Several of our wearers who lost a left hand below the elbow want something between a hook and a clinical powered hand they can't afford. I'd like our prosthetics workshop to build one: a 3D-printed left hand and forearm with motors, which looks at the object, picks a grip and closes when the wearer tenses a muscle. Count on 20 a year. Our own two technicians will build, fit and repair them, so whatever wears must come out with hand tools.

It should carry 0.5 kg in the whole hand and 0.3 kg between thumb and finger, with 5 N at every fingertip. People push doors with open fingers, so each of the four has to take 30 N backward at its tip. A finger should close within a second. Keep the hand under 205 mm from wrist to middle fingertip, the forearm under 105 mm side to side, and the whole arm under 1.1 kg without the wearer's socket. One charge must last eight hours' wear, including half an hour of pinching, and the arm must be dead while it charges. It's for dry, indoor use.

Our sockets screw on with four M4 screws on 67 x 39 mm. The recognition software already runs on a 65 x 56 mm single-board computer (holes on 58 x 49) with a 25 x 24 mm USB camera. The muscle sensor runs on 5 V, sits on an armband and has a 3.5 mm plug. Our chargers give 12 V through a 5.5 x 2.1 plug. Parts and bought-in work should stay under 400 dollars an arm. We have a bench drill, a small lathe, soldering gear, a laser cutter and a few filament printers, and we can call on sheet metal and machine shops, moulders, print bureaus, circuit board houses and the usual hobby and electronics dealers.

The designer's answer:

**What the hand has to resist**

1. The door push sets the structure. 30 N acts 78.5 mm above the middle knuckle, which is 2.4 N m there. The ring finger reaches higher: 30 x 0.189 = 5.7 N m at the wrist and 30 x 0.439 = 13.2 N m at the socket's screws.
2. The pinch sets the drive. With friction of 0.3 on two faces, 5 N carries 2 x 0.3 x 5 = 3.0 N, and 0.3 kg weighs 2.94 N. On bare plastic there is almost no surplus, so 5 N is a true minimum, and the tips that pinch have rubber pads.

**Where five motors fit**

3. A pinch and a whole-hand grip need digits that move separately, so each digit has its own motor. One motor with a balance bar would be cheaper, but couldn't hold the other fingers back.
4. The cost aim points to standard hobby servos: gears, position sensor and driver in one case. Small gearmotors with encoders would fit the palm but cost more. Five servos on their sides, ears included, cover 5 x 54.5 x 36.7 = 10,000 mm², more than all of this 100 x 85 mm palm. They go in the forearm.
5. Five abreast would be 102 mm wide, and a 105 mm forearm with 2.2 mm walls leaves 100.6. They stand in rows of two and three, which costs length.

**Pull, travel and heat**

6. A servo gives 1.76 N m at 2.3 A. Index and middle grip at 1 A: 0.77 N m on a 9.5 mm pulley is 81 N, and I allow 65 % through sheath and bores. The tendon runs 5.3 mm in front of three joints coupled 1 : 1 : 0.78, so its lever is 14.7 mm. A straight middle tip moves 140 mm per radian of knuckle, which leaves 52 x 14.7 / 140 = 5.5 N. In the same way the thumb gives over 10 N at 0.65 A, and ring and little about 6 N at 1.25 A.
7. Index and middle take 34.5 mm of tendon. That is 208° on a 9.5 mm pulley; on 7.5 mm it would be 264° of the servo's 270°, with almost nothing left for stretch. The other three digits need 20 mm or less and have 7.5 mm pulleys.
8. After half a second the current drops to 0.35 to 0.5 A. At 0.5 A the servo gives 0.38 N m, under the 0.59 that it bears steadily, and the sheath's friction then helps to hold.
9. A sheath carries the tendon's reaction. 128 N on a plain PTFE tube of 2 x 1 mm is 54 MPa, far past its yield. I use close-wound steel with a PTFE lining.

**Digits that pinch**

10. Thumb, index and middle are D-shaped segments on hardened 2 mm pins. Flexible hinges would save the pins, but give way to side load and twist. A 1 mm pad of soft TPU wraps the front and the end of each tip, because the thumb meets small things with its end.
11. With one tendon alone, a tip can curl away under a pinch. Lines of 0.8 mm cross from the front of one hinge tongue to the back of the next, so each joint follows the one below. The tongue radii set the ratios.
12. A hollow brass M4 screw ends each line. A quarter turn moves it 0.175 mm, or 2.5° at 4 mm radius, so the technicians can set joints without reprinting.
13. A spine on each finger's back puts the knuckle's stop up to 14 mm behind the pin. The middle tip's push then loads the eyes with about 190 N, or 7 MPa over 28 mm². The segments are PETG, which gives at a notch where PLA cracks.

**Ring and little fingers**

14. These only wrap, so two joints will do. A crossed four-bar couples them with two rigid links and leaves no lines to set. The price is a second kind of finger to stock.
15. Their links are 1.8 mm thick and their fork cheeks 2.7 mm, so they are sintered PA12. At straight, the fork's heels stop on the mount. Stops that reach 1.8 mm up the heels would put 34 MPa on them, and sintered PA12 bears about 48. So they reach 3 mm up, on average 7.6 mm below the knuckle: 30 x 74 / 7.6 = 292 N on 13.2 mm², or 22 MPa. Their tops slope down to the front, and clear the fork's cheeks by 0.2 mm at full bend.

**A forearm that opens**

16. All five servos, both tendon guides and most of the boards sit on one PETG bed, so the tendons' pull closes within it and not through the shell. The bed screws into a PLA shell with a removable back cover.
17. Three M3 screws hold the hand. The door push tips it about the rim, 25.5 mm behind the two side screws: 5,700 / 25.5 / 2 = about 110 N each. The cover runs up the wrist so that a hex key reaches them.
18. The elbow cup holds battery, charger and switch. It carries the arm on four M4 inserts, at 13.2 / 0.039 / 2 = about 170 N each.

**Power and cables**

19. A 7.4 V, 2.6 Ah pack holds 19.2 Wh. A changeover switch feeds either arm or charger, so the arm is dead on charge. The servos' limits add up to 5.2 A, and their regulator gives 10.
20. PLA softens a little above 50 °C, so the grip eases at 50 °C. Comparators cut the servo supply on overcurrent or at 60 °C without any program.
21. Sheaths and camera cable share the wrist opening; the button's plug has a slot of its own in front. Battery, 6 V supply, servos and signals each have their own type of plug.

**Making 20 a year**

- Even a 2,000-dollar mould would add 100 dollars to each of the first 20 arms, so nothing is moulded.
- PETG digits: printed solid on their backs, so that layers run along the digit and through the eyes; then drilled, and tapped where a line ends.
- Tip pads: soft TPU, printed on our printers with the closed end down.
- Palm, shell, cover, cup: PLA on our printers. Sloped bosses save supports in shell and cover; palm and cup need some.
- Bed, pulleys, spigot, strap: PETG, printed solid.
- Linkage fingers: PA12 from a bureau, mostly on their sides for round pivots.
- Line adjusters: turned brass. Two circuit boards come from a board house.
- Bought: servos, computer, camera, microcontroller, regulators, battery, charger, sheaths, lines, latex cord and fasteners.

**Assembly and service**

1. Drill, tap and set the inserts. Fit camera and button to the palm.
2. Pin each digit on its block, string and set its lines, stick on its tip pad, and screw it into the palm. Build the linkage fingers on the bench and glue their mounts in.
3. Screw the hand to the shell, then fit the loaded bed from the back.
4. Thread sheaths, tendons and elastics. Tie each tendon to its pulley and set its length by the servo's spline and the horn's four arms together, in steps of 0.6 mm at most.
5. Close the hand, plug in and fit the elbow cup, and close the forearm.

Once its tendon and elastic are freed, a thumb, index or middle finger comes off whole by one screw. Tendons, lines and elastics are knotted and can be renewed. A worn tip pad is peeled off.

**Check against the brief**

- 5 N at each tip: to be tested; the calculation gives 5.5 N or more at 65 % efficiency as the hand grips. Held at the lower current it counts on friction: without any, the four fingers would keep only 3.7 to 4.1 N.
- 0.3 kg pinch: to be tested. At 5 N bare tips would have a margin of 2 %, so thumb, index and middle have rubber pads: at a friction of 0.6, to be measured, even 3.7 N carries 2 x 0.6 x 3.7 = 4.4 N.
- 0.5 kg in the whole hand: to be tested. The open thumb keeps a large bottle off the lower palm.
- 30 N backward: to be tested. The PETG eyes bear 7 MPa, and 27 beside their holes, of about 45; the nylon heels bear 22 MPa, under half of their 48. The glued mounts take 30 x 0.0885 = 2.7 N m, and their joint has still to be worked out.
- Closing within 1 s: 208 / 330 = 0.63 s without load; to be tested gripping.
- Hand length: met, about 184 of 205 mm. Forearm width: met, 94 of 105 mm.
- Mass: estimated at 0.9 to 1.0 kg; to be weighed.
- Eight hours: 7.5 x 1.7 W + 0.5 x 7 W = 16.3 of 19.2 Wh, on estimated powers; to be tested. Below 85 % of its capacity the pack must be renewed.
- Dead while charging: met by the switch.
- Seeing, choosing and closing: camera, computer and muscle sensor are wired up, and your recognition software already runs on that computer; the microcontroller's program, which turns its choice and the muscle signal into grips, isn't shown, and has to be written and tested.
- Socket, computer, camera, sensor and charger interfaces: met in size, with M4 on 67 x 39, holes on 58 x 49, a 25 x 24 board, a 3.5 mm jack and a 5.5 x 2.1 socket. The camera's holes, drawn on 20 x 12.5, and the sensor plug's wiring are still to be confirmed.
- Hand-tool repair: met for servos and battery, which are screwed in, and for sheaths, tendons, lines, elastics, tip pads and the three pinned digits; missed for the linkage fingers, whose mounts and link pins are glued. Before release, a screw from the back of the palm must replace each mount's glue, so that a worn finger comes off whole; its strength under the door push and its way past the elastic have to be worked out.
- 400 dollars: not costed; the parts list has to be priced first. Hobby servos, bought modules and in-house printing serve it.

Weak spots: the forearm adds 250 mm beyond the socket, so on a long stump the hand sits well too far out. That stays open: we have to ask for the wearers' stump lengths, and shorten bed and forearm as far as the servos allow, whose two rows alone take 116 mm. The sensor's plug stands out at the back. The thumb doesn't swivel, and nothing is sealed, as dry indoor use allows. The model doesn't yet have the screws that must replace the mounts' glue before release.

design.py (build123d, millimetres) builds the pieces and their assembly, and ends with product, the parts list, where each made piece names the folder of its shop programs. Its other words: bodies: what moves as one, the first standing still; joins: how the copies of a body hold; joints: a tree, each at 0 in the pose drawn; loops: pins that close a linkage; couples: gears, screws, belts and cables; cables: drawn only; order: each copy with the way it comes from, and how far; show: about six seconds of the product at work; stands: false if it is held, hung or bolted down; mounted: what a wall, door or bench holds; beside: lies by the product; yearly: how many are made in a year; spec: the ratings, loads, sizes and flows of such a product; drives: what moves each axis; tools: tool points with their payload. Part 1 of 4:

FILE: design.py
import functools
import math

from build123d import *


# A prosthetic left hand on its forearm. In the arm's own frame the wrist seam is z = 0, the palm faces -y and the thumb is at -x.
# Each digit has a frame of its own: z along it, x along its hinges, and it bends toward -y.

# ---- Fits and fasteners
PIN_D, RUN_D, GLUE_D = 2, 2.2, 2.1  # steel pivot, and the bores that it runs in and is glued in
SIDE_PLAY, FIT_PLAY, GLUE_LINE, LEAD_IN, GRIP = 0.3, 0.15, 0.1, 0.3, 0.04
TAPPING_HEADS = {2.2: (4.2, 1.8), 2.9: (5.5, 2.4)}
SMALL_PILOT, NYLON_PILOT, SMALL_CLEAR, SMALL_SINK, SMALL_BOSS = 1.9, 1.8, 2.4, 4.6, 5.5  # tapping screw 2.2
LARGE_PILOT, M3_CLEAR, M3_SINK = 2.4, 3.4, 6.2  # tapping screw 2.9; M3
INSERT_D, INSERT_L, INSERT_HOLE, INSERT_BOSS = 4, 5, 6.5, 8  # heat-set insert M3
NUT_AF, NUT_SINK = 4, 1.5  # M2 lock nut

# ---- Thumb, index and middle finger: D-section segments, pinned on the edge between butt and bevel
INDEX_L, MIDDLE_L, THUMB_L = (28.5, 27, 22), (31, 29, 23.5), (28, 24)
FINGER_RANGES, THUMB_RANGES = (90, 90, 70), (50, 80)
FINGER_W, THUMB_W, DIGIT_BACK = (13.4, 13, 12.4), (13.4, 13.4), 6  # widths; hinge edge to the flat back
FINGER_FRONT, THUMB_FRONT = 7.5, 10.5  # hinge edge to the round front
FINGER_TENDON, THUMB_TENDON = 5.3, 7.5  # hinge edge to the tendon
FRONT_R, BACK_CHAMFER, TIP_R = 5.8, 0.8, 2.2
FINGER_BEVEL, THUMB_BEVEL, THUMB_ROOT_BEVEL = 46, 41, 59
NAIL_Y, NAIL_Z, NAIL_FLAT, NAIL_LIP = 4.5, 5, 7.6, 0.4  # the slope at the back of a tip, and a flat that blunts its edge behind the anchor
TENDON_D, TENDON_BORE = 0.6, 2.2  # braided UHMWPE line, 450 N
BORE_SET, MOUTH_R, MOUTH_TURN = 0.75, 4, 46  # the bore lies behind the tendon, and curves forward into each bevel to give it a round lip
THROAT_D, THROAT_L, DRILL_PAST = 1.2, 3, 1  # a bore narrows under a knot
KNOT_D, KNOT_H, KNOT_Y = 4.6, 2.6, -4.4
FERRULE_D, FERRULE_L, FERRULE_DEPTH = 2.4, 3, 5  # the tendon is knotted behind it in the tips of thumb and middle finger
TONGUE_X, HINGE_SKIN, HINGE_PLAY, HINGE_PIN_L = 2.5, 1.2, 0.25, 10  # a tongue runs between two eyes, this far inside the flat sides, on a hardened pin
FINGER_EYE_R, THUMB_EYE_R = 3.6, 3  # eyes and tongue round the root of each notch, which stays sharp only at the sides
# A spine on the back of a finger carries the stops at straight. 30 N backward on the middle tip puts 190 N on the knuckle's pin:
# 7 MPa across its eyes, and 27 beside their holes, which stretch at about 80 N
FINGER_STOPS, THUMB_STOPS = (14, 11.5, DIGIT_BACK), (DIGIT_BACK, DIGIT_BACK)  # hinge edge to the back, at each joint
STOP_LAND, STOP_RELIEF, SPINE_LEAN, SPINE_KNEE = 3, 0.3, 18, 16  # a spine butts only on its outer land; its flanks lean in, and it falls to the next stop from its knee
PUNCH_D = 1  # a pin goes in from the far side and takes a drop of glue there; it is driven out through this notch
BLOCK_FRONT, BLOCK_L, BLOCK_SCREW = -3.2, 12, (2.2, -8.7)  # a digit's lowest eyes stand on a block, screwed into the palm from behind
CORD_D, CORD_STRETCH, CORD_BORE, CORD_BEND = 2, 1.8, 2.2, 8  # latex cord, as bought; so stretched it pulls 2.3 N
CORD_X, CORD_LOOP_Z = 3.5, 13  # looped behind the eyes and through the back of a base, it opens the knuckle with 21 N mm against 5 of weight
# A coupling line crosses from the front of one tongue to the back of the next, so that a joint bends only with the one below it
LINE_D, LINE_X, LINE_BORE = 0.8, 1.2, 2  # braided UHMWPE, 900 N; its lane where two share a tongue, and its bore
LINE_R, THUMB_STEP_R = FINGER_EYE_R + LINE_D / 2, 2.7  # its radius on a finger's plain tongue, and on the thumb's stepped one; the radii set the ratios
FINGER_LINES = [((0, LINE_R), (LINE_X, LINE_R)), ((-LINE_X, LINE_R * FINGER_RANGES[2] / FINGER_RANGES[1]), (0, LINE_R))]  # lane and radius where each is paid out, and taken up
THUMB_LINES = [((0, THUMB_STEP_R * THUMB_RANGES[1] / THUMB_RANGES[0]), (LINE_X, THUMB_STEP_R))]
# A line is knotted behind a steel washer at its start, and in a hollow brass screw at its end. The washer lies on a whole seat
LINE_DROPS, LINE_KNOT_D, LINE_WASHER, FINGER_SEAT, THUMB_SEAT = (0, 12), 2.2, (1.3, 3.5, 0.3), 7.5, 3.5  # hinge edge to the washer's seat
WASHER_BED = 0.2  # epoxy under the washer fills the sag of its printed seat
ADJUSTER_D, ADJUSTER_PITCH, ADJUSTER_L, ADJUSTER_BORE, ADJUSTER_CUP, ADJUSTER_SLOT = 4, 0.7, 7, 1.1, (2.4, 3.6), (1, 1)  # a quarter turn is 2.5 degrees of a finger's joint
ADJUSTER_CHAMFER, ADJUSTER_TRAVEL, ADJUSTER_LEAN, ADJUSTER_MOUTH, TAP_RUN_OUT = 0.5, 2.5, 12, 15.5, 1.2  # in a centre it leans back, and is reached over the tip
TAP_L, ADJUSTER_CORE = ADJUSTER_L + ADJUSTER_TRAVEL, ADJUSTER_D - ADJUSTER_PITCH
ANCHOR_W, ANCHOR_T, ANCHOR_DEPTH, ANCHOR_Y = 9.4, 4, 6.5, 2.9  # the red cap over the last line's screw
TIP_PAD_T, TIP_PAD_L = 1, 11  # the rubber over a tip's front and end; it stays clear of the bevel
FINGER_FORM = dict(widths=FINGER_W, front=FINGER_FRONT, tendon=FINGER_TENDON, bevels=[FINGER_BEVEL] * 3, ranges=FINGER_RANGES, lines=FINGER_LINES, far_side=-1,
                   eye=FINGER_EYE_R, stops=FINGER_STOPS, seat=FINGER_SEAT)
FORMS = {
    "thumb": dict(lengths=THUMB_L, widths=THUMB_W, front=THUMB_FRONT, tendon=THUMB_TENDON, bevels=[THUMB_ROOT_BEVEL, THUMB_BEVEL], ranges=THUMB_RANGES, lines=THUMB_LINES,
                  far_side=1, eye=THUMB_EYE_R, stops=THUMB_STOPS, seat=THUMB_SEAT, ferrule=True),
    "index": dict(FINGER_FORM, lengths=INDEX_L, ferrule=False), "middle": dict(FINGER_FORM, lengths=MIDDLE_L, ferrule=True)}

# ---- Ring and little finger: crossed four-bars. Points are (y, z)
KNUCKLE_PIVOT, LINK_FOOT = (1.5, 14.5), (-4.3, 13.5)
TIP_PIVOT, LINK_HEAD = (0, 49), (4, 45.4)
TENDON_POST, CORD_SCREW, POST_SCREW_X = (-5.5, 37.8), (4.2, 29), 5.2
KNUCKLE_RANGE, TIP_RANGE = 85, 90
BLADE_X, LINK_T, EAR_T = 1.9, 1.8, 2.7  # half the middle blade, a link, an ear of the fork
LINK_X = BLADE_X + SIDE_PLAY
EAR_X = LINK_X + LINK_T + SIDE_PLAY
FORK_X = EAR_X + EAR_T
EYE_R, LINK_W, HUB_R, EAR_R, POST_R = 2.6, 4.8, 2.9, 3.7, 2.1
LINK_KNEES = [(-3.7, 23), (3.5, 40.5)]  # they clear the fork's bridge and the tip pin at full bend
FORK_FRONT, FORK_BACK, FORK_CHAMFER, FORK_TOP_X = -8.5, 6.6, 2.4, 6.4
HEEL_Y, HEEL_Z = -1.5, 5.4  # the fork's heel, which stops the finger at straight
HEEL_STOP_T, HEEL_STOP_TOP, HEEL_STOP_FALL, SHOULDER_FRONT = 2.5, HEEL_Z + 3, 1.2, -5.5  # the mount's stop for it slopes down to the front of the shoulders, and so clears the cheeks at full bend
FORK_WAIST, FORK_WAIST_R, HEEL_BACK = (-2.6, 14.5), 20, 7.5  # beside the knuckle a cheek is rounded in front, and deeper behind
FORK_SIDE = [FORK_WAIST, (HEEL_Y, 9), (HEEL_Y, HEEL_Z), (HEEL_BACK, HEEL_Z), (HEEL_BACK, 18), (FORK_BACK, 25), (FORK_BACK, 33), (2.6, 42), (2.6, 49), (-3.2, 50.8),
             (FORK_FRONT, 41.5), (FORK_FRONT, 23)]
FORK_LIP = [(FORK_FRONT, 23), (-6.7, 23), (-3.2, 36), (-3.2, 41), (-3.6, 45.6), (FORK_FRONT, 45.6)]
FORK_BRIDGE = [(2.6, 25), (FORK_BACK, 25), (FORK_BACK, 33), (4.2, 33), (2.3, 30.5), (2.3, 27.5)]
MOUNT_W, MOUNT_FRONT, MOUNT_BACK, MOUNT_H, MOUNT_R, BLADE_TOP = 13, -7.5, 7.5, 4, 5, 22
BLADE_FRONT = MOUNT_FRONT + 0.5
# The tendon runs through a slot in the mount, behind a round keeper and out under a round lip, so that its lever stays short as the finger closes
FAIRLEAD_W, FAIRLEAD_R, KEEPER_Z, FAIRLEAD_TOP = 1.2, 2.5, 4.3, 11
KEEPER, FAIRLEAD_LIP = (BLADE_FRONT, KEEPER_Z), (BLADE_FRONT + FAIRLEAD_R, FAIRLEAD_TOP)
FAIRLEAD = [KEEPER, (-5, 3), (-6.8, 0), (-4.8, 0), (-3, 4), (-3, 6), (-6, 9.5), FAIRLEAD_LIP, (BLADE_FRONT, FAIRLEAD_TOP)]
TENON_W, TENON_Y, TENON_L, PAD_FRONT = 8, (-2.5, 2.5), 7, -5.5
RETURN_Y = (5.5, 4.5)  # the same latex cord behind the knuckle, in mount and fork, opens it with 9 N mm against 4 of weight
RETURN_X, RETURN_KNOT, CORD_SCREW_HOLE = -0.6, (4.9, 35), 5  # it is knotted over the bridge, and 1.5 of nylon lies between its bore and the screw's blind hole
TIP_ROWS = [  # z, half width, front, back
    (55.5, 6.3, -5.2, 5.8), (60, 6, -5.2, 5.9), (65, 5.7, -4.9, 6.2), (71, 5.4, -3.8, 6.8), (78, 5.5, -4.8, 6.2),
    (84, 5.5, -6.1, 4.6), (88.5, 5, -6.5, 2.8), (91.8, 3.7, -6, 0.9), (93.5, 2.1, -4.9, -0.9), (94.1, 0.6, -3.6, -2.4)]
TIP_FLAT_Y, TIP_CREASE_Z, NECK_BACK, TIP_PIN_END = -3.2, 65, 2.4, 5.5
TONGUE_END = TENDON_POST[1] - 0.5  # at straight the tongue seats on the tendon's post, so that a push on the tip does not load the links
TONGUE = [(-4.8, 58), (-4.8, 48), (-3.6, TONGUE_END), (0, TONGUE_END), (5, 48), (5, 58)]

# ---- Where the digits stand on the palm
INDEX = Pos(-40.2, -3, 95.5) * Rot(0, -23, 0)
MIDDLE = Pos(-18.2, -3, 100) * Rot(0, -11, 0)
RING = Pos(3.2, 0, 100.3) * Rot(0, -3, 0) * Rot(0, 0, -8)
LITTLE = Pos(25, 0, 93.5) * Rot(0, 1.8, 0) * Rot(0, 0, -10)
THUMB = Pos(-52, -28, 50) * Rot(0, 0, -23) * Rot(67, 0, 0) * Rot(0, 0, 143)
THUMB_BENT = 20  # open, the thumb leans this far off its collar
COLLAR = THUMB * Rot(-THUMB_BENT, 0, 0)
RING_FACET, LITTLE_FACET = Pos(3.5, -3, 100) * Rot(0, 6, 0), Pos(24.5, -3, 95.5) * Rot(0, 15, 0)
BLACK = {"thumb": THUMB, "index": INDEX, "middle": MIDDLE}
GREY = {"ring": RING, "little": LITTLE}

# ---- Palm
RIM_H, RIM_R, RIDGE_R = 3.2, 1, 3
KNUCKLE_W, KNUCKLE_WALL, KNUCKLE_L, KNUCKLE_R = 17.6, 3.6, 18, 5  # a knuckle on the back of the hand backs each finger's block
PALM_ROWS = [  # z, left side, right side, left ridge, right ridge, face, back
    (1, -26.5, 27, -19.5, 18.5, -16.5, 22), (15, -29.5, 29.5, -23.5, 23, -16, 21), (30, -36, 31.5, -32, 27, -15.2, 19),
    (45, -44, 32.5, -41, 29, -14.4, 17), (60, -49, 34, -47, 30, -13.6, 15), (75, -50.5, 35, -49, 30, -12.8, 13),
    (90, -50.5, 34, -49, 30, -12.2, 11.5), (105, -50, 32, -48.5, 29, -12, 10.5)]
COLLAR_R, COLLAR_Y, CREASE_AT, MOUND_ROOT = 13.5, 2, 152, (-20, 2, 38)
MOUND_RAILS = [  # every 30 degrees round the collar, from the crease: the foot's x, y, z, the swell half way, and the blend into the face
    (-18.5, -14.5, 5, 1.3, 0), (-17.5, -16.2, 17, 0, 4), (-16.5, -15, 41, -0.5, 9), (-22, -14, 59.5, -1, 9), (-34, -13.2, 70, -1, 8), (-46, -11, 70.5, -1, 2),
    (-47, -1, 62, -0.5, 0), (-41, 7, 49, 0, 0), (-32.5, 8, 32, 1, 0), (-26.5, 3, 14, 2, 0), (-25, -4, 3.5, 2, 0), (-22, -10, 3.5, 0.7, 0)]
BACK_SEAT = Pos(0, 14, 0) * Rot(6, 0, 0) * Rot(-90, 0, 0) * Rot(0, 0, 180)  # the back cover's seat: x runs to the thumb, y to the fingers
BACK_OUTLINE, BACK_R = [(-15, 9), (15, 9), (26, 27), (38, 52), (39, 79), (17, 86), (-9, 86), (-25.5, 78), (-24, 30)], 6
BACK_SCREWS = {(-16, 20): 205, (16, 20): -30, (24, 79): 75, (-12, 79.5): 105}  # and the way that each boss runs to the wall
BACK_LEDGE, BACK_BOSS, BACK_SCREW_SEAT = 2.5, 7, 2.5
PALM_FLOOR = -10  # the hollow in the palm
PASSAGE, PASSAGE_R, PASSAGE_Y, SPIGOT_H, SPIGOT_WALL = (26, 20), 5, 1, 5, 1.6  # through the wrist
WRIST_SCREWS = [(-19.5, 0), (19.5, 0), (0, 17)]
LINER_D, LINER_BORE, LINER_BEND, EYELET_D, EYELET_L = 2, 1, 12, 1.5, 2  # a PTFE-lined Bowden sheath takes each tendon's reaction
CAP_D, CAP_L, LINER_SEAT = 3, 5, 3.3  # its end caps, and their seats
LINER_STOP, LINER_RUN = BLOCK_L + 1, 30  # below a hinge edge: where the liner ends, and how far it runs straight
THUMB_EYE, THUMB_MOUTH = 9.5, (0, -0.3, 1)  # hinge edge to the eyelet in the collar, and the way that its mouth curves
THUMB_LINER_SEAT = 3.6  # it lies nearly level on the printer, and its roof sags 0.3
THUMB_NOTCH_AT, THUMB_NOTCH_W = 28, 5  # so far from the collar it opens into a notch, and leaves no feather edge on the hollow's floor
THUMB_WAY, THUMB_RUN, THUMB_CORD_KNEE = Vector(0.72, 0.65, -0.25).normalized(), 40, 15  # the thumb's bores into the palm
CORD_KNOT_D, CORD_RUNS = 4, {"index": (23.4, 25.3), "middle": (19.4, 20.3)}  # the elastics are knotted against the wall of the hollow
THUMB_CORD_ENDS, RETURN_ENDS = [(-25.3, -5.2, 34.1), (-28.1, -3.7, 40.3)], [(4, 1.7, 80.7), (19.8, 1.6, 74.9)]

# ---- Camera and button in the palm
POD_X, POD_W, POD_FOOT, POD_TOP, POD_CROWN, POD_SEAT, POD_T = -1.5, 12.4, 3.6, 39.3, 2.6, -14, 8.4
LENS_Z, LENS_HOLE, LENS_D, LENS_H = 35.5, 3.2, 5, 13
POD_PANEL, POD_PANEL_DEPTH, POD_RIB = (26.5, 33.5), 0.8, 0.9
POD_CHANNEL, POD_SCREWS = (10.6, 18, 2.8), [(-3, 20.8), (3, 20.8)]  # room for the pins; screws from inside
CAMERA_BOARD, CAMERA_HEAD, CAMERA_SOCKET, CAMERA_HOLES, CAMERA_Y = (25, 24, 1), (8.5, 8.5, 6.5), (8, 5, 3), (20, 12.5), -7
PCB_T = 1.6
BUTTON_W, BUTTON_L, BUTTON_Z, SWITCH_Y = 15, 18.5, 17, 0.3
BUTTON_RINGS, RING_HOLE = [(4.5, 5), (4.7, -0.6), (5.8, -3.8), (4.2, -7.3)], 1  # plated holes, on both sides
PITCH, HEADER_PIN, HEADER_HOLE, TEST_ROW, TEST_PIN_H = 2.54, 0.64, 1, 7.7, 4.4
TAIL_PIN, TAIL_PAD, TAIL_BAR, TAIL_END = 1.5, -4.2, -6.8, -17.3  # the four pins that point to the wrist
BUTTON_PLUG = (10.4, 2.6, 9)

# ---- Forearm
FOREARM_ROWS = [(0, 28, 26), (-40, 34.2, 31.5), (-80, 39.5, 36.5), (-120, 43.5, 40), (-160, 46, 42.5), (-205, 47, 44), (-250, 45.5, 43)]  # z, half width, half depth
FOREARM_L = -FOREARM_ROWS[-1][0]
WALL, WRIST_WALL, FLOOR_T = 2.2, 4, 2.5
WRIST_SEAM, SEAM_W, SEAM_DEPTH = 0.5, 0.6, 0.25  # the groove under the palm's rim, and the seam down the middle of the front
FLOOR_Z = FLOOR_T - FOREARM_L
COVER_TOP, COVER_Y, SEAM_GAP = -44, 1, 0.2
HATCH_TOP, HATCH_Y = -14, 14  # the cover runs on up the back of the wrist, where a hex key reaches the wrist screws
CUP_Z, LIP_H, LIP_BORE = -187, 16, (42, 38.8)
LIP_NOSE, SHELL_MOUTH, CUP_LEAD = (42.9, 39.7), (45.5, 42.4), 3  # lip and shell each lead in by 1 over this length
CUP_SCREW_ANGLES, CUP_SEAT_R, CUP_INSERT_R = (-150, -30, 30, 150), 48, 43
CUP_PAD_D, CUP_PAD_H = 7, 4  # a cone under each of these screws doubles the wall
PANEL_Y, PANEL_T, PANEL_TOP, ROCKER_Z, JACK_X, JACK_Z = 39, 1.5, -212, -238, 8, -221.5
CHARGE_NECK, CHARGE_DEPTH = 8, 13
JACK_BODY, JACK_OFF, JACK_NECK, JACK_NECK_L, JACK_NUT, JACK_BORE, JACK_REACH, JACK_GRIP = (9, 10.5, 10), -0.75, 6, 4.5, 1.8, 3.6, 14, 20  # for a 3.5 mm plug
JACK_TAGS, JACK_TAG = [(2.8, 3.6), (0, -5.4), (-2.8, 3.6)], (1.2, 0.3, 3.5)
VENT_W, VENT_L, VENT_Z, VENT_PITCH, VENT_COUNT = 2, 24, -218, 5, 5  # in the cup's sides, and in the cover over each row of servos
SOCKET_HOLES, SOCKET_INSERT, SOCKET_BOSS = (67, 39), (4, 5, 8), 11  # the wearer's own socket screws on from outside into M4 inserts

# ---- Drive: five servos on a bed, their outputs toward the back
BED_Y, BED_T, TRAY_T, TRAY_X, TRAY_TOP, TRAY_END, TRAY_RIB = 3.5, 7, 3, 35.5, -176, -245.5, 2
BED_FRONT = BED_Y - BED_T
ROW_Z, ROW_COUNT, SERVO_PITCH, SERVO_PLAY, LEAD_NOTCH = (-80, -141.5), (2, 3), 20.6, 0.5, (5, 2)
GUIDE_T, GUIDE_Z, GUIDE_X, GUIDE_CORNER, GUIDE_TOP, GUIDE_SEAT = (7, 6), (-45, -107.75), (25.5, 34.2), (8.5, 6), 25, 3.5
WEB_T, WEB_TOP = 3, 19  # two webs brace the lower guide against its three tendons
UPPER_WEB_TOP, UPPER_WEB_RAMP = 14.5, 9  # two more run from guide to guide beside the upper servos; they stay under the liners, and rise to the lower webs' height at their end
BED_EDGE = [(GUIDE_X[0], GUIDE_Z[0]), (30.5, -54.5), (30.5, -66), (34, -72), (40, -125), (40, -168), (TRAY_X, TRAY_TOP)]  # x, z
BED_SCREWS, COVER_SCREWS = [(29.5, -78), (36, -164)], [(30.5, -60), (40, -153)]  # x, z, on both sides
COVER_PAD, LUG = 3, 9
HORN_REACH, HORN_ARM, HORN_HUB, HORN_T, HORN_TOP = 7, 3.6, 8.2, 2, 16.6  # heights are over the servo's ears
SMALL_PULLEY_R, LARGE_PULLEY_R = 7.5, 9.5  # at the tendon's middle
GROOVE_Z, GROOVE_ROOT, GROOVE_DEPTH, PULLEY_LOW, PULLEY_TOP = 18.4, 1.6, 3, 12.1, 22.2  # the skirt shuts the gap over the servo
TENDON_Y, EYE_OUT = BED_Y + GROOVE_Z, 0.6
BOLLARD_R, TIE_W, TIE_DEPTH, TIE_KNOT_D, TIE_KNOT_R = 3.5, 1.3, 1.4, 2, 5.8  # the tendon's loop lies in a ring round the centre screw, and its knot in a channel to the eye
PULLEY_WASHER = (3.2, 9, 0.8)  # ISO 7093, M3
PASS_D, WRIST_Y, WRIST_PITCH, WRIST_RUN = 3.4, 4.5, 4, (-10, 16)  # the liners in the upper guide, and side by side in the wrist
DIGITS = {  # row, place in it, output at the top (1) or bottom (-1), pulley radius, side of the tendon, its liner's seat
    "thumb": (1, -1, -1, SMALL_PULLEY_R, -1, -26), "index": (0, -0.5, -1, LARGE_PULLEY_R, -1, -15), "middle": (1, 0, 1, LARGE_PULLEY_R, 1, 9),
    "ring": (0, 0.5, 1, SMALL_PULLEY_R, 1, 15), "little": (1, 1, -1, SMALL_PULLEY_R, 1, 26)}
PULLS = {  # mm of tendon that close the digit; its least lever at the knuckle, with the coupled joints' shares; the servo's current in A to grip, and to hold
    "thumb": (20, 19, 0.65, 0.35), "index": (34.5, 15, 1, 0.45), "middle": (34.5, 15, 1, 0.45), "ring": (14.5, 8.6, 1.25, 0.5), "little": (14.5, 8.6, 1.25, 0.5)}
LINER_KNEES = {  # between the seat and the wrist; the last stands just above the upper guide
    "thumb": [(-26, TENDON_Y, -82), (-20, 16.5, -58), (-20, 16.5, -38)], "index": [(-15, TENDON_Y, -38)],
    "middle": [(9, TENDON_Y, -91), (-3, TENDON_Y, -72), (-3, TENDON_Y, -38)],
    "ring": [(15, TENDON_Y, -38)], "little": [(26, TENDON_Y, -82), (20, 16.5, -58), (20, 16.5, -38)]}
INDEX_LINER_KNEE = (-11, 3, 52)  # takes it past the thumb's liner

# ---- Electronics on the lower end of the bed, and in the elbow cup
POST_TOP, BOARD_HOLE, WIRE_WINDOW, WIRE_WINDOW_Z = 4.6, 2.7, (54, 7), -173  # the window passes an XH plug, 5.7 thick as sold
COMPUTER_SIZE, COMPUTER_HOLES, COMPUTER_Z = (56, 65, 1.4), (49, 58), -213  # the single-board computer's hole pattern, M2.5
USB_SHELL, USB_DEPTH, USB_GRIP, USB_AT = (12, 4.5), 9, (15, 7.5, 12), (3.5, 3.5)  # USB type A
GPIO_PINS, GPIO_WAYS, GPIO_PLUG, GPIO_TAIL, GPIO_KEY = 20, 5, (5, 12.7, 8.5), 3, (1, 3)  # a 2 x 5 socket strip; pin 7 is clipped and its way blanked, as a key
CARRIER_SIZE, CARRIER_HOLES, CARRIER_AT = (48, 68), (41, 61), (11.5, -211)
NANO_AT, NANO_SIZE, NANO_ROWS, NANO_PINS = (-12.5, -3), (18, 43.2), 15.24, 15
SERVO_SOCKETS = {digit: (6, 20 - 7.2 * k) for k, digit in enumerate(["middle", "ring", "little", "index", "thumb"])}
SIGNAL_SOCKETS = {"button": (-11.5, 29), "muscle": (-2.5, 29), "serial": (8.5, 29), "heat": (2, -16)}
SIGNAL_PINS = {"button": ["PRESS", "GND"], "muscle": ["MUSCLE", "SENSOR_5V", "GND"], "serial": ["+3V3", "COMPUTER_TX", "COMPUTER_RX", "GND"], "heat": ["HEAT", "GND"]}  # from pin 1
COMPUTER_PINS = {"+3V3": 1, "+5V": 2, "GND": 6, "COMPUTER_TX": 8, "RETURN": 9, "COMPUTER_RX": 10}  # on its 40-pin header
BUTTON_PINS = {"PRESS": 1, "GND": 4}  # no supply goes to the palm's bare pins: to bridge these two only presses the button
POWER_SOCKET = (18.8, 20)
# Each voltage has a plug of its own: XT30 the battery's, VH the carrier's 6 V, XH the servos', and PH the signals
XH = dict(size=(9.9, 5.8, 7), pins=3, pitch=2.5, pin=0.64, hole=0.95, floor=2.2, plug_h=7.6)  # JST XH, 9.8 high mated
VH = dict(size=(8, 8.6, 10.9), pins=2, pitch=3.96, pin=1.14, hole=1.7, floor=3.2, plug_h=13.3)  # JST VH, 10 A, 16.5 high mated
PH = {name: dict(size=(1.9 + 2 * len(nets), 4.5, 6), pins=len(nets), pitch=2, pin=0.5, hole=0.75, floor=1.7, plug_h=6.3) for name, nets in SIGNAL_PINS.items()}  # JST PH, 8 high mated
THERMISTOR, THERMISTOR_Y = (4, 14, 0.8), -14  # a film type, on the side of the index's servo, which works in every grip
SOCKET_WALL, SOCKET_KEY = 0.8, 1.2
REGULATOR_X, REGULATOR_EDGE = -25, 2.5
INLET_AT = (-3.5, 14.5)  # the battery's socket; each regulator has its input at the end toward the wrist, and its output toward the elbow
SERVO_REGULATOR, COMPUTER_REGULATOR = (20, 40, -198.5), (18, 20, -234)  # width, length, z
TAP_PADS, SERVO_OUT_PADS = [(3, 12), (6.5, 12)], [(-3.5, -17.5), (0.5, -17.5)]  # plus and minus on the servo regulator: beside its inlet, and its output
COMPUTER_IN_PADS, COMPUTER_OUT_PADS = [(-5, 7.5), (-1.5, 7.5)], [(2.5, -7.5), (6, -7.5)]
CHARGER, CHARGER_Y, CHARGER_POST, CHARGER_EDGE = (22, 17), 10, (3, 5.2, 12), 1.2  # it stands in two grooved posts on the cup's floor
BATTERY, BATTERY_Y, POCKET_WALL, POCKET_H = (37, 19, 68), -26.8, 1.6, 45
STRAP_X, STRAP_Y, STRAP_W, STRAP_T = 22.2, -28.5, 6.4, 2.4
BATTERY_PAD = (24, 6, 2)  # foam under the strap, squeezed from 3 thick
HOLDER, HOLDER_X, HOLDER_Y, FUSE_H, BATTERY_SOCKET_H = (12, 8), 20.5, 26, 30, 22  # fuse holder at -x, battery socket at +x
HOLDER_POCKET_H, TAB_REACH, TAB_T, TRAY_SLOT = 6, 7.6, 1.5, (14, 6)  # each stands in a pocket, and is screwed down by its tab
XT30, XT30_NOSE, XT30_PITCH, XT30_KEY = (10.2, 5.2, 8), (9, 4, 6), 5, 1.2  # the battery's plug, and the inlet's; minus is at the chamfered end
INLET_H, INLET_PIN, INLET_HOLE = 8.5, 1.6, 1.9
BAND_AT, BAND_D, BAND_W, BAND_T, BAND_FLAT, SENSOR = (-30, 105), 80, 38, 2, 36, (22, 34, 4)  # worn on the upper arm
SENSOR_LEAD_R, SENSOR_LEAD_TURN = 70, 225  # the sensor's lead reaches past socket and bent elbow; off the arm it lies round the band
LEAD_D, CAMERA_CABLE_D, POWER_D = 1.3, 2.4, 2.2
FRONT_RUN, BACK_RUN, ROUND_TRAY = -28, 22.1, 38  # leads run down the front of the servos, over the carrier, and round the tray's edge
POWER_RUN, SLACK_Z = 30, -160  # the power leads run over their plugs; the cup's leads loop on to here, to be plugged in before it is pushed home

ARM = Pos(0, 0, FOREARM_L)

# ---- Standard servo, as sold
HOBBY_SERVO_CL = 40.4  # case length
HOBBY_SERVO_W = 20  # case width
HOBBY_SERVO_EARS = 54.5  # length over the ears
HOBBY_SERVO_ET = 2.5  # ear thickness
HOBBY_SERVO_HX = 49.5  # pitch of the ear holes along the case
HOBBY_SERVO_HY = 10  # pitch of the ear holes across the case; 0 if one hole an ear
HOBBY_SERVO_HOLE = 4.4  # ear hole
HOBBY_SERVO_UP = 10  # case top above the ears' underside
HOBBY_SERVO_DOWN = 26.7  # case bottom below the ears' underside
HOBBY_SERVO_AX = 10.1  # output's axis from the nearer end of the case
HOBBY_SERVO_BOSS = 13  # collar round the output, diameter
HOBBY_SERVO_BH = 1.6  # collar's height
HOBBY_SERVO_GEAR = 10  # second round cover beside the collar, diameter
HOBBY_SERVO_SPLINE = 5.9  # output spline's outer diameter
HOBBY_SERVO_TEETH = 25  # spline teeth
HOBBY_SERVO_SH = 3.8  # spline's height above the collar
HOBBY_SERVO_SCREW = 3  # horn screw's thread
HOBBY_SERVO_WIRE = 1.3  # width of one wire in the flat lead

# ---- Tactile switch, as sold
TACT_SWITCH_W = 6  # body, both ways
TACT_SWITCH_H = 4.3  # height of the button's top over the board
TACT_SWITCH_HB = 3.5  # height of the body over the board
TACT_SWITCH_BUTTON = 3.5  # button diameter
TACT_SWITCH_RIM = 4.3  # height of the button's round part; below H if a square head for a cap stands on it
TACT_SWITCH_SQ = 0.0  # side of the square head, 0 if none
TACT_SWITCH_PX = 8  # terminals apart along x, middle of hole or pad
TACT_SWITCH_PY = 4.5  # terminals apart along y
TACT_SWITCH_LEG = 0.7  # terminal width
TACT_SWITCH_PIN = 0  # terminal length below the board's top, 0 for surface mount
TACT_SWITCH_SPAN = 9  # width over the terminals

# ---- Rocker switch, as sold
ROCKER_SWITCH_L = 21  # rim length, in front of the panel
ROCKER_SWITCH_W = 15  # rim width
ROCKER_SWITCH_RIM = 2  # rim thickness
ROCKER_SWITCH_CUT_L = 19.2  # cut-out length
ROCKER_SWITCH_CUT_W = 13  # cut-out width
ROCKER_SWITCH_PANEL_MIN = 0.8  # thinnest panel
ROCKER_SWITCH_PANEL_MAX = 2.5  # thickest panel
ROCKER_SWITCH_DEPTH = 12.5  # body depth behind the panel's front, without the tabs
ROCKER_SWITCH_TILT = 10  # tilt of the rocker to either side
ROCKER_SWITCH_TAB_W = 4.8  # width of the push-on tabs
ROCKER_SWITCH_TAB_L = 7.5  # length of the tabs
ROCKER_SWITCH_TABS = [[0, 0], [-7, 0], [7, 0]]  # common, on and off tabs, x and y

# ---- Spacer, as sold
SPACER_SLEEVE_D = 5  # outer diameter
SPACER_SLEEVE_BORE = 2.7  # clearance bore
SPACER_SLEEVE_L = 3  # length
SPACER_SLEEVE_EDGE = 0.2  # edge break


# ---------------------------------------------------------------- Shared features
UP = (Align.CENTER, Align.CENTER, Align.MIN)
DOWN = (Align.CENTER, Align.CENTER, Align.MAX)
FAR = 300


def tan(degrees):
    return math.tan(math.radians(degrees))


def sin(degrees):
    return math.sin(math.radians(degrees))


def cos(degrees):
    return math.cos(math.radians(degrees))


def spot(frame, *point):
    """A point of a frame, in the frame that it stands in."""
    return (frame * Pos(*point)).position


def way(frame, *direction):
    return (spot(frame, *direction) - frame.position).normalized()


def facing(point, direction):
    """A place at a point, with its z along a direction."""
    return Location(Plane(point, z_dir=direction))


def both_sides(points):
    return [(side * x, *rest) for x, *rest in points for side in (-1, 1)]


def corners(pattern):
    return [(sx * pattern[0] / 2, sy * pattern[1] / 2) for sx in (-1, 1) for sy in (-1, 1)]


def block(x=(-FAR, FAR), y=(-FAR, FAR), z=(-FAR, FAR)):
    """A box between two values on each axis."""
    return Solid.make_box(x[1] - x[0], y[1] - y[0], z[1] - z[0], Plane((x[0], y[0], z[0])))


def rod(start, direction, d, length):
    return Solid.make_cylinder(d / 2, length, Plane(start, z_dir=direction))


def across(point, d, x0, x1):
    """A round bar along x through a point (y, z)."""
    return rod((x0, *point), (1, 0, 0), d, x1 - x0)


def bore(mouth, direction, d, depth, lead_in=LEAD_IN):
    """The room of a hole with a chamfered mouth."""
    r = d / 2
    rim = [(0, 0, 0), (r + lead_in, 0, 0), (r, 0, lead_in), (r, 0, depth), (0, 0, depth)]
    return facing(mouth, direction) * Solid.revolve(Face(Wire.make_polygon(rim)), 360, Axis.Z)


def bends(points, radius):
    """A line through corner points with rounded corners, as (point, heading) at the start, middle and end of each bend."""
    points = [Vector(p) for p in points]
    stations = [(points[0], (points[1] - points[0]).normalized())]
    for before, corner, after in zip(points, points[1:], points[2:]):
        come, go = (corner - before).normalized(), (after - corner).normalized()
        half = math.radians(come.get_angle(go)) / 2
        crown = corner + (go - come).normalized() * radius * (1 / math.cos(half) - 1)
        stations += [(corner - come * radius * math.tan(half), come), (crown, (come + go).normalized()), (corner + go * radius * math.tan(half), go)]
    return stations + [(points[-1], (points[-1] - points[-2]).normalized())]


def pipe(points, radius, d, inner=0):
    """A round bar, or a tube, along such a line."""
    at = [point for point, _ in bends(points, radius)]
    straights = [Edge.make_line(a, b) for a, b in zip(at[::3], at[1::3])]
    arcs = [Edge.make_three_point_arc(*at[k:k + 3]) for k in range(1, len(at) - 1, 3)]
    with BuildPart() as swept:
        with BuildSketch(Plane(at[0], z_dir=at[1] - at[0])):
            Circle(d / 2)
            if inner:
                Circle(inner / 2, mode=Mode.SUBTRACT)
        sweep(path=Wire(straights + arcs))
    return swept.part


def row(count, pitch):
    return [(k - (count - 1) / 2) * pitch for k in range(count)]


# ---------------------------------------------------------------- Thumb, index and middle finger
def throat_depth(digit):
    """From the end of a tip to the foot of its throat."""
    return THROAT_L + (FERRULE_DEPTH if FORMS[digit]["ferrule"] else 0)


def mouth(y, bevel):
    """A tendon's bore that lies y before the hinge curves out through a bevel: a point outside, and the corner of the curve."""
    end_y, leg = y + MOUTH_R * (1 - cos(MOUTH_TURN)), MOUTH_R * tan(MOUTH_TURN / 2)
    corner = Vector(0, -y, end_y * tan(bevel) + leg * cos(MOUTH_TURN))
    return [corner - Vector(0, sin(MOUTH_TURN), cos(MOUTH_TURN)) * (leg + TENDON_BORE), corner]


def hinge_x(digit, k):
    """Half the width over the eyes of hinge k."""
    return FORMS[digit]["widths"][k] / 2 - HINGE_SKIN


def cord_y(digit):
    return FORMS[digit]["eye"] + CORD_D / 2


def round_tongue(lane, r, angle):
    """A point of a line, so many degrees from the front round the underside of a tongue, and its heading toward the tip."""
    return Vector(lane, -r * cos(angle), -r * sin(angle)), Vector(0, -sin(angle), cos(angle))


def line_exit(digit, k):
    """Where line k leaves the underside of tongue k for its washer."""
    return round_tongue(*FORMS[digit]["lines"][k][0], 90 - LINE_DROPS[k])


def line_start(digit, k):
    """The seat of line k's washer, under hinge k; z points out through the back."""
    leaves, heading = line_exit(digit, k)
    return facing(leaves + heading * (FORMS[digit]["seat"] - leaves.Y) / heading.Y, -heading)


def line_crossing(digit, k):
    """Line k in segment k: where it leaves that segment's tongue, and where it meets the next."""
    ((low_lane, pays), (high_lane, takes)), length = FORMS[digit]["lines"][k], FORMS[digit]["lengths"][k]
    slant = math.degrees(math.asin((pays + takes) / length))
    return round_tongue(low_lane, pays, -slant)[0], round_tongue(high_lane, -takes, -slant)[0] + (0, 0, length)


def line_end(digit, k):
    """Line k in the segment above: where it leaves the tongue, and the mouth of its screw's tapped hole, with z pointing out."""
    (lane, takes), lengths = FORMS[digit]["lines"][k][1], FORMS[digit]["lengths"]
    if k + 2 == len(lengths):
        return Vector(lane, takes, 0), Pos(0, ANCHOR_Y, lengths[-1] - ANCHOR_DEPTH)
    leaves, heading = round_tongue(lane, -takes, -ADJUSTER_LEAN)
    return leaves, facing(leaves + heading * ADJUSTER_MOUTH, heading)


def tongue_radii(digit, k):
    """The lines' radii on the two halves of a tongue, by side."""
    lines = FORMS[digit]["lines"]
    on_it = [line[0] for line in lines[k:k + 1]] + [line[1] for line in lines[:k][-1:]]
    return {side: next((r for lane, r in on_it if lane * side >= 0), FORMS[digit]["eye"] + LINE_D / 2) for side in (-1, 1)}


def tongue_room(digit, k, half=TONGUE_X + HINGE_PLAY, bare=False):
    """Round a tongue with its lines on it, or round the bare tongue."""
    return across((0, 0), 2 * (max(tongue_radii(digit, k).values()) + HINGE_PLAY) + (-LINE_D if bare else LINE_D), -half, half)


def eyes(digit, k, play=0):
    """The two eyes of hinge k; with play, their room in the segment above."""
    inner = TONGUE_X + HINGE_PLAY - play
    return [rod((side * inner, 0, 0), (side, 0, 0), 2 * (FORMS[digit]["eye"] + play), hinge_x(digit, k) + play - inner) for side in (-1, 1)]


def pin_way(digit, k):
    """The notches in the flat sides: the pin's, and the punch's."""
    side, half = FORMS[digit]["far_side"], hinge_x(digit, k)
    return [rod((side * half, 0, 0), (side, 0, 0), RUN_D, half), rod((-side * half, 0, 0), (-side, 0, 0), PUNCH_D, half)]


def pin_bore(digit, k):
    return across((0, 0), GLUE_D, -hinge_x(digit, k), hinge_x(digit, k))


def throat_length(digit, k):
    return (line_start(digit, k).position - line_exit(digit, k)[0]).length


def line_seat(digit, k):
    """The washer's pocket, and the throat before it."""
    seat = line_start(digit, k)
    return [seat * rod((0, 0, 0), (0, 0, 1), LINE_WASHER[1] + 2 * GLUE_LINE, FORMS[digit]["stops"][k]), seat * rod((0, 0, 0), (0, 0, -1), THROAT_D, throat_length(digit, k))]


def bore_between(start, end, d, past=0):
    heading = (end - start).normalized()
    return rod(start - heading * past, heading, d, (end - start).length + 2 * past)


def adjuster_room(digit, k):
    """The hole at the end of line k, printed at its core size and then tapped, and the line's way into it. The plastic springs back behind the tap, and so grips the screw."""
    leaves, hole = line_end(digit, k)
    return [hole * rod((0, 0, 0), (0, 0, -1), ADJUSTER_CORE, TAP_L + TAP_RUN_OUT), bore_between(leaves, spot(hole, 0, 0, -TAP_L), LINE_BORE, DRILL_PAST)]


def segment(digit, k):
    """Segment k of a black digit, from its pin at z = 0: a tongue below, and two eyes above unless it is the tip."""
    form = FORMS[digit]
    length, width, front, tendon, low_bevel, back = form["lengths"][k], form["widths"][k], form["front"], form["tendon"], form["bevels"][k], form["stops"][k]
    is_tip, has_spine, far, top = k == len(form["lines"]), back > DIGIT_BACK, front + 1, Pos(0, 0, length)
    with BuildPart() as part:
        with BuildSketch() as section:
            shoulder = DIGIT_BACK - BACK_CHAMFER
            flank = [(width / 2, shoulder), (width / 2 - (back - shoulder) * tan(SPINE_LEAN), back)] if has_spine else [(width / 2, back)]
            Polygon((-width / 2, -front), (width / 2, -front), *flank, *[(-x, y) for x, y in flank[::-1]], align=None)
            fillet(section.vertices().group_by(Axis.Y)[0], FRONT_R)
            chamfer(section.vertices().group_by(Axis.Y)[-1], BACK_CHAMFER)
        extrude(amount=length)
        if is_tip:
            fillet(part.edges().group_by(Axis.Z)[-1].filter_by_position(Axis.Y, -far, DIGIT_BACK - 1), TIP_R)
        with BuildSketch(Plane.YZ):
            Polygon((0, 0), (-far, far * tan(low_bevel)), (-far, 0), align=None)
            if is_tip:
                Polygon((DIGIT_BACK - NAIL_Y, length), (DIGIT_BACK, length - NAIL_Z), (DIGIT_BACK, length), align=None)
            else:
                Polygon((0, length), (-far, length), (-far, length - far * tan(form["bevels"][k + 1])), align=None)
            if has_spine:
                Polygon((form["stops"][k + 1], length), (back, SPINE_KNEE), (back, length), align=None)
                Polygon((-far, 0), (back - STOP_LAND, 0), (back - STOP_LAND, STOP_RELIEF), (-far, STOP_RELIEF), align=None)
        extrude(amount=width, both=True, mode=Mode.SUBTRACT)
        tendon_way = mouth(tendon - BORE_SET, low_bevel)
        if is_tip:
            tendon_way.append(Vector(0, BORE_SET - tendon, length - throat_depth(digit)))
            add(top * rod((0, -tendon, 0), (0, 0, -1), THROAT_D, throat_depth(digit) + DRILL_PAST), mode=Mode.SUBTRACT)
            if form["ferrule"]:
                add(top * rod((0, -tendon, 0), (0, 0, -1), FERRULE_D + 2 * GLUE_LINE, FERRULE_DEPTH), mode=Mode.SUBTRACT)
            with BuildSketch(Plane.XY.offset(length)):
                with Locations((0, ANCHOR_Y)):
                    SlotOverall(ANCHOR_W + 2 * FIT_PLAY, ANCHOR_T + 2 * FIT_PLAY)
            extrude(amount=-ANCHOR_DEPTH, mode=Mode.SUBTRACT)
            add(block((-NAIL_FLAT / 2, NAIL_FLAT / 2), (ANCHOR_Y, DIGIT_BACK), (length - NAIL_Z + NAIL_LIP, length)), mode=Mode.SUBTRACT)
        else:
            tendon_way += [Vector(0, y, length - z) for _, y, z in mouth(tendon - BORE_SET, form["bevels"][k + 1])[::-1]]
            add(bore_between(*line_crossing(digit, k), LINE_BORE, DRILL_PAST), mode=Mode.SUBTRACT)
            add([top * room for room in (tongue_room(digit, k + 1), *pin_way(digit, k + 1))], mode=Mode.SUBTRACT)
            add([top * eye for eye in eyes(digit, k + 1)])
            add(top * pin_bore(digit, k + 1), mode=Mode.SUBTRACT)
        add(pipe(tendon_way, MOUTH_R, TENDON_BORE), mode=Mode.SUBTRACT)
        if k + 1 < len(form["lines"]):  # the second line starts in a finger's base
            add([top * room for room in line_seat(digit, k + 1)], mode=Mode.SUBTRACT)
        if k:  # the line from below ends here
            add(adjuster_room(digit, k - 1), mode=Mode.SUBTRACT)
        if k and not is_tip:  # the screwdriver's way to it
            add(line_end(digit, k - 1)[1] * rod((0, 0, 0), (0, 0, 1), ADJUSTER_D + 2 * FIT_PLAY, length), mode=Mode.SUBTRACT)
        if not k:  # the elastic goes up one bore, round a groove in the back, and down the other
            groove = CORD_BORE / 2 + FIT_PLAY
            for outer, floor in [(CORD_X + groove, cord_y(digit) - groove)] + [(width, DIGIT_BACK + CORD_D)] * has_spine:
                with BuildSketch(Plane.XZ.offset(-back)):
                    with Locations((0, CORD_LOOP_Z)):
                        Circle(outer)
                        Circle(CORD_X - groove, mode=Mode.SUBTRACT)
                        Rectangle(width, CORD_X + groove, align=(Align.CENTER, Align.MIN), mode=Mode.INTERSECT)
                extrude(amount=back - floor, mode=Mode.SUBTRACT)
            with Locations(*both_sides([(CORD_X, cord_y(digit))])):
                Cylinder(CORD_BORE / 2, CORD_LOOP_Z, align=UP, mode=Mode.SUBTRACT)
        add([*eyes(digit, k, HINGE_PLAY), *pin_way(digit, k)], mode=Mode.SUBTRACT)
        add([rod((0, 0, 0), (side, 0, 0), 2 * r - LINE_D, TONGUE_X) for side, r in tongue_radii(digit, k).items()])
        add(across((0, 0), RUN_D, -TONGUE_X, TONGUE_X), mode=Mode.SUBTRACT)
    return part.part


def make_thumb_base():
    return segment("thumb", 0)


def make_thumb_tip():
    return segment("thumb", 1)


def make_index_base():
    return segment("index", 0)


def make_index_centre():
    return segment("index", 1)


def make_index_tip():
    return segment("index", 2)


def make_middle_base():
    return segment("middle", 0)


def make_middle_centre():
    return segment("middle", 1)


def make_middle_tip():
    return segment("middle", 2)


def block_screw(digit):
    return facing((0, FORMS[digit]["stops"][0] + BLOCK_SCREW[0], BLOCK_SCREW[1]), (0, 1, 0))

def hinge_block(digit):
    """The eyes of a digit's lowest hinge, on a tenon that sits in the palm. Its flat top stops the digit at open."""
    back, y = FORMS[digit]["stops"][0], cord_y(digit)
    with BuildPart() as tenon:
        with BuildSketch(Plane.YZ):
            Polygon((0, 0), (BLOCK_FRONT, BLOCK_FRONT * tan(FINGER_BEVEL)), (BLOCK_FRONT, -BLOCK_L), (back, -BLOCK_L), (back, 0), align=None)
        extrude(amount=hinge_x(digit, 0), both=True)
        chamfer(tenon.edges().group_by(Axis.Z)[0], LEAD_IN)
        with Locations(*both_sides([(CORD_X, y)])):
            Cylinder(CORD_BORE / 2, BLOCK_L, align=DOWN, mode=Mode.SUBTRACT)
        with BuildPart(mode=Mode.SUBTRACT):
            add(tongue_room(digit, 0))
            if digit == "thumb":  # behind the line's exit the room hugs the bare tongue, and leaves the washer its seat
                add(block(y=(0, back)), mode=Mode.SUBTRACT)
                add(tongue_room(digit, 0, bare=True))
        add(line_seat(digit, 0), mode=Mode.SUBTRACT)
        add(eyes(digit, 0))
        add(pin_bore(digit, 0), mode=Mode.SUBTRACT)
        add(bore((0, back, BLOCK_SCREW[1]), (0, -1, 0), SMALL_PILOT, DIGIT_BACK - BLOCK_FRONT), mode=Mode.SUBTRACT)
    return tenon.part


def make_thumb_block():
    return hinge_block("thumb")


def make_finger_block():
    return hinge_block("index")


def make_anchor_cap():
    """The plug in the back of a tip; its top lies in the tip's slope. A dab of rubber cement holds it, and it is prised out to reach the screw."""
    with BuildPart() as cap:
        with BuildSketch():
            SlotOverall(ANCHOR_W, ANCHOR_T)
        extrude(amount=ANCHOR_DEPTH)
        chamfer(cap.edges().group_by(Axis.Z)[0], LEAD_IN)
        with BuildSketch(Plane.YZ):
            back = DIGIT_BACK - ANCHOR_Y
            Polygon((back - NAIL_Y, ANCHOR_DEPTH), (back, ANCHOR_DEPTH - NAIL_Z), (back, ANCHOR_DEPTH), align=None)
        extrude(amount=ANCHOR_W, both=True, mode=Mode.SUBTRACT)
    return cap.part


def tip_outside(digit, grow):
    """The round front and end of a tip, or so much over them; the bare end is z = 0."""
    form = FORMS[digit]
    half, front = form["widths"][-1] / 2 + grow, form["front"] + grow
    with BuildPart() as outside:
        with BuildSketch(Plane.XY.offset(grow)) as section:
            Polygon((-half, -front), (half, -front), (half, DIGIT_BACK), (-half, DIGIT_BACK), align=None)
            fillet(section.vertices().group_by(Axis.Y)[0], FRONT_R + grow)
        extrude(amount=-2 * TIP_PAD_L)
        fillet(outside.edges().group_by(Axis.Z)[-1].sort_by(Axis.Y)[:-1], TIP_R + grow)
    return outside.part


def tip_pad(digit, hole_y, hole_d):
    """A rubber skin over a tip, with a hole for the tendon's end. Rubber cement holds it, and it is peeled off when worn."""
    with BuildPart() as pad:
        add(tip_outside(digit, TIP_PAD_T) & block(y=(-FAR, 0), z=(-TIP_PAD_L, FAR)))
        add(tip_outside(digit, 0), mode=Mode.SUBTRACT)
        add(rod((0, hole_y, -TIP_R), (0, 0, 1), hole_d + 2 * SIDE_PLAY, 2 * TIP_R), mode=Mode.SUBTRACT)
    return pad.part


def make_thumb_pad():
    return tip_pad("thumb", -THUMB_TENDON, FERRULE_D)


def make_finger_pad():
    """Its hole takes the index's knot, and the middle finger's ferrule."""
    return tip_pad("index", KNOT_Y, KNOT_D)


def make_line_adjuster():
    """A hollow slotted screw. The line's knot lies in its cup, under the slot; backed out, it draws the line taut."""
    with BuildPart() as adjuster:
        Cylinder(ADJUSTER_D / 2, ADJUSTER_L, align=DOWN)
        chamfer(adjuster.edges().filter_by(GeomType.CIRCLE), ADJUSTER_CHAMFER)
        CounterBoreHole(ADJUSTER_BORE / 2, ADJUSTER_CUP[0] / 2, ADJUSTER_CUP[1])
        Box(ADJUSTER_D, *ADJUSTER_SLOT, align=DOWN, mode=Mode.SUBTRACT)
    return adjuster.part


def make_tendon_knot():
    with BuildPart() as knot:
        with BuildSketch(Plane.XZ):
            with BuildLine():
                Polyline((KNOT_D / 2, 0), (0, 0), (0, KNOT_H))
                Spline((0, KNOT_H), (0.2 * KNOT_D, 0.7 * KNOT_H), (0.42 * KNOT_D, 0.45 * KNOT_H), (KNOT_D / 2, 0))
            make_face()
        revolve(axis=Axis.Z)
    return knot.part


def make_knot(d):
    with BuildPart() as knot:
        Sphere(d / 2)
    return knot.part


def make_ferrule():
    with BuildPart() as ferrule:
        Cylinder(FERRULE_D / 2, FERRULE_L, align=UP)
        Hole(TENDON_D / 2 + 0.05)
    return ferrule.part


# ---------------------------------------------------------------- Ring and little finger
def make_knuckle_mount():
    hub_back = KNUCKLE_PIVOT[0] + HUB_R + 0.1
    with BuildPart() as mount:
        add(block((-MOUNT_W / 2, MOUNT_W / 2), (MOUNT_FRONT, MOUNT_BACK), (0, MOUNT_H)))
        fillet(mount.edges().filter_by(Axis.Z).group_by(Axis.Y)[-1], MOUNT_R)
        fillet(mount.edges().filter_by(Axis.X).group_by(Axis.Y)[0], 0.4 * MOUNT_H)
        add(block((-TENON_W / 2, TENON_W / 2), TENON_Y, (-TENON_L, 0)))
        chamfer(mount.edges().group_by(Axis.Z)[0], 0.5)
        with BuildSketch(Plane.YZ) as blade:
            Polygon((BLADE_FRONT, MOUNT_H / 2), (hub_back, MOUNT_H / 2), (hub_back, BLADE_TOP), (BLADE_FRONT, BLADE_TOP), align=None)
            fillet(blade.vertices().group_by(Axis.Y)[-1], 4)
        extrude(amount=BLADE_X, both=True)
        add(across(KNUCKLE_PIVOT, 2 * HUB_R, SIDE_PLAY - EAR_X, EAR_X - SIDE_PLAY))
        add(block((SIDE_PLAY - EAR_X, EAR_X - SIDE_PLAY), (SHOULDER_FRONT, HEEL_Y), (MOUNT_H, LINK_FOOT[1] - EYE_R - 0.5)))  # shoulders under the links
        with BuildSketch(Plane.YZ):  # stop for the fork's heels
            Polygon((SHOULDER_FRONT, MOUNT_H), (HEEL_Y, MOUNT_H), (HEEL_Y, HEEL_STOP_TOP), (HEEL_Y - HEEL_STOP_T, HEEL_STOP_TOP - HEEL_STOP_FALL), align=None)
        extrude(amount=MOUNT_W / 2, both=True)
        for point in (KNUCKLE_PIVOT, LINK_FOOT):
            add(across(point, RUN_D, -FORK_X, FORK_X), mode=Mode.SUBTRACT)
        add(rod((0, RETURN_Y[0], 0), (0, 0, 1), CORD_BORE, MOUNT_H), mode=Mode.SUBTRACT)
        with BuildSketch(Plane.YZ):  # the tendon's fairlead
            Polygon(*FAIRLEAD, align=None)
            with Locations(KEEPER, FAIRLEAD_LIP):
                Circle(FAIRLEAD_R, mode=Mode.SUBTRACT)
        extrude(amount=FAIRLEAD_W / 2, both=True, mode=Mode.SUBTRACT)
    return mount.part


def make_finger_fork():
    top = TIP_PIVOT[1] + EAR_R
    with BuildPart() as fork:
        with BuildSketch(Plane.YZ) as side:
            Polygon(*FORK_SIDE, align=None)
            fillet(side.vertices().group_by(Axis.Y)[0].sort_by(Axis.X)[-1], 4)
            fillet(side.vertices().sort_by_distance(FORK_WAIST)[0], FORK_WAIST_R)
            with Locations(TIP_PIVOT):
                Circle(EAR_R)
        extrude(amount=FORK_X, both=True)
        with BuildSketch(Plane.YZ):  # the room between the cheeks
            Rectangle(FAR, FAR)
            Polygon(*FORK_LIP, align=None, mode=Mode.SUBTRACT)
            Polygon(*FORK_BRIDGE, align=None, mode=Mode.SUBTRACT)
        extrude(amount=EAR_X, both=True, mode=Mode.SUBTRACT)
        add(block((-LINK_X, LINK_X), (FORK_FRONT, 0)), mode=Mode.SUBTRACT)
        add(across(TENDON_POST, 2 * POST_R, -LINK_X, LINK_X))
        with BuildSketch():  # the cheeks narrow toward the front
            Polygon((FORK_X, FORK_FRONT), (FORK_X, FORK_FRONT + FORK_CHAMFER), (FORK_X - FORK_CHAMFER, FORK_FRONT), align=None)
            mirror(about=Plane.YZ)
        extrude(amount=top, mode=Mode.SUBTRACT)
        with BuildSketch(Plane.XZ):  # and toward the tip
            Polygon((FORK_X, TENDON_POST[1] + 3), (FORK_X, top), (FORK_TOP_X, top), align=None)
            mirror(about=Plane.YZ)
        extrude(amount=-FORK_FRONT, both=True, mode=Mode.SUBTRACT)
        add(across(KNUCKLE_PIVOT, RUN_D, -FORK_X, FORK_X), mode=Mode.SUBTRACT)
        add(across(TIP_PIVOT, GLUE_D, -FORK_X, TIP_PIN_END), mode=Mode.SUBTRACT)
        add(across(TENDON_POST, NYLON_PILOT, -TIP_PIN_END, FORK_X), mode=Mode.SUBTRACT)
        add(across(TENDON_POST, SMALL_SINK, POST_SCREW_X, FORK_X), mode=Mode.SUBTRACT)
        with BuildSketch(Plane.YZ.offset(-FORK_X)):  # pocket for the knuckle's lock nut
            with Locations(KNUCKLE_PIVOT):
                RegularPolygon(NUT_AF / 2 + 0.02, 6, major_radius=False, rotation=90)
        extrude(amount=NUT_SINK, mode=Mode.SUBTRACT)
        add(across(CORD_SCREW, NYLON_PILOT, FORK_X - CORD_SCREW_HOLE, FORK_X), mode=Mode.SUBTRACT)
        add(rod((RETURN_X, RETURN_Y[1], FORK_BRIDGE[0][1]), (0, 0, 1), CORD_BORE, 12), mode=Mode.SUBTRACT)
    return fork.part


def make_finger_link():
    with BuildPart() as link:
        with BuildSketch():
            with BuildLine() as spine:
                FilletPolyline(LINK_FOOT, *LINK_KNEES, LINK_HEAD, radius=12)
            trace(spine.line, LINK_W)
            with Locations(LINK_FOOT, LINK_HEAD):
                Circle(EYE_R)
        extrude(amount=LINK_T)
        for eye in (LINK_FOOT, LINK_HEAD):
            add(bore((*eye, LINK_T), (0, 0, -1), GLUE_D, LINK_T, 0.2), mode=Mode.SUBTRACT)
    return link.part


def make_fingertip():
    with BuildPart() as tip:
        for z, half, front, back in TIP_ROWS:
            with BuildSketch(Plane.XY.offset(z)):
                with Locations((0, (front + back) / 2)):
                    Ellipse(half, (back - front) / 2)
        loft()
        with BuildSketch(Plane.YZ) as hollow:  # the crease in front, which clears the fork
            Polygon((TIP_FLAT_Y, 0), (TIP_FLAT_Y, TIP_CREASE_Z - 1.5), (2 * TIP_FLAT_Y, TIP_CREASE_Z + 1.5), (2 * TIP_FLAT_Y, 0), align=None)
            fillet(hollow.vertices().group_by(Axis.X)[-1].sort_by(Axis.Y)[-1], 4)
        extrude(amount=FORK_X, both=True, mode=Mode.SUBTRACT)
        with BuildSketch(Plane.YZ) as tongue:
            Polygon(*TONGUE, align=None)
            fillet(tongue.vertices().group_by(Axis.Y)[0].sort_by(Axis.X)[-1], 2)
            with Locations(LINK_HEAD):
                Circle(EYE_R)
            with Locations(TENDON_POST):
                Circle(POST_R, mode=Mode.SUBTRACT)
        extrude(amount=BLADE_X, both=True)
        add(across(TENDON_POST, 2 * (POST_R + TENDON_D + SIDE_PLAY), -FAIRLEAD_W / 2, FAIRLEAD_W / 2), mode=Mode.SUBTRACT)  # room for the tendon's loop
        add(block((SIDE_PLAY - EAR_X, EAR_X - SIDE_PLAY), (TIP_FLAT_Y + 0.4, NECK_BACK), (TIP_PIVOT[1] + 2, TIP_ROWS[0][0])))  # neck between the fork's ears
        for point in (TIP_PIVOT, LINK_HEAD):
            add(across(point, RUN_D, -FORK_X, FORK_X), mode=Mode.SUBTRACT)
    return tip.part
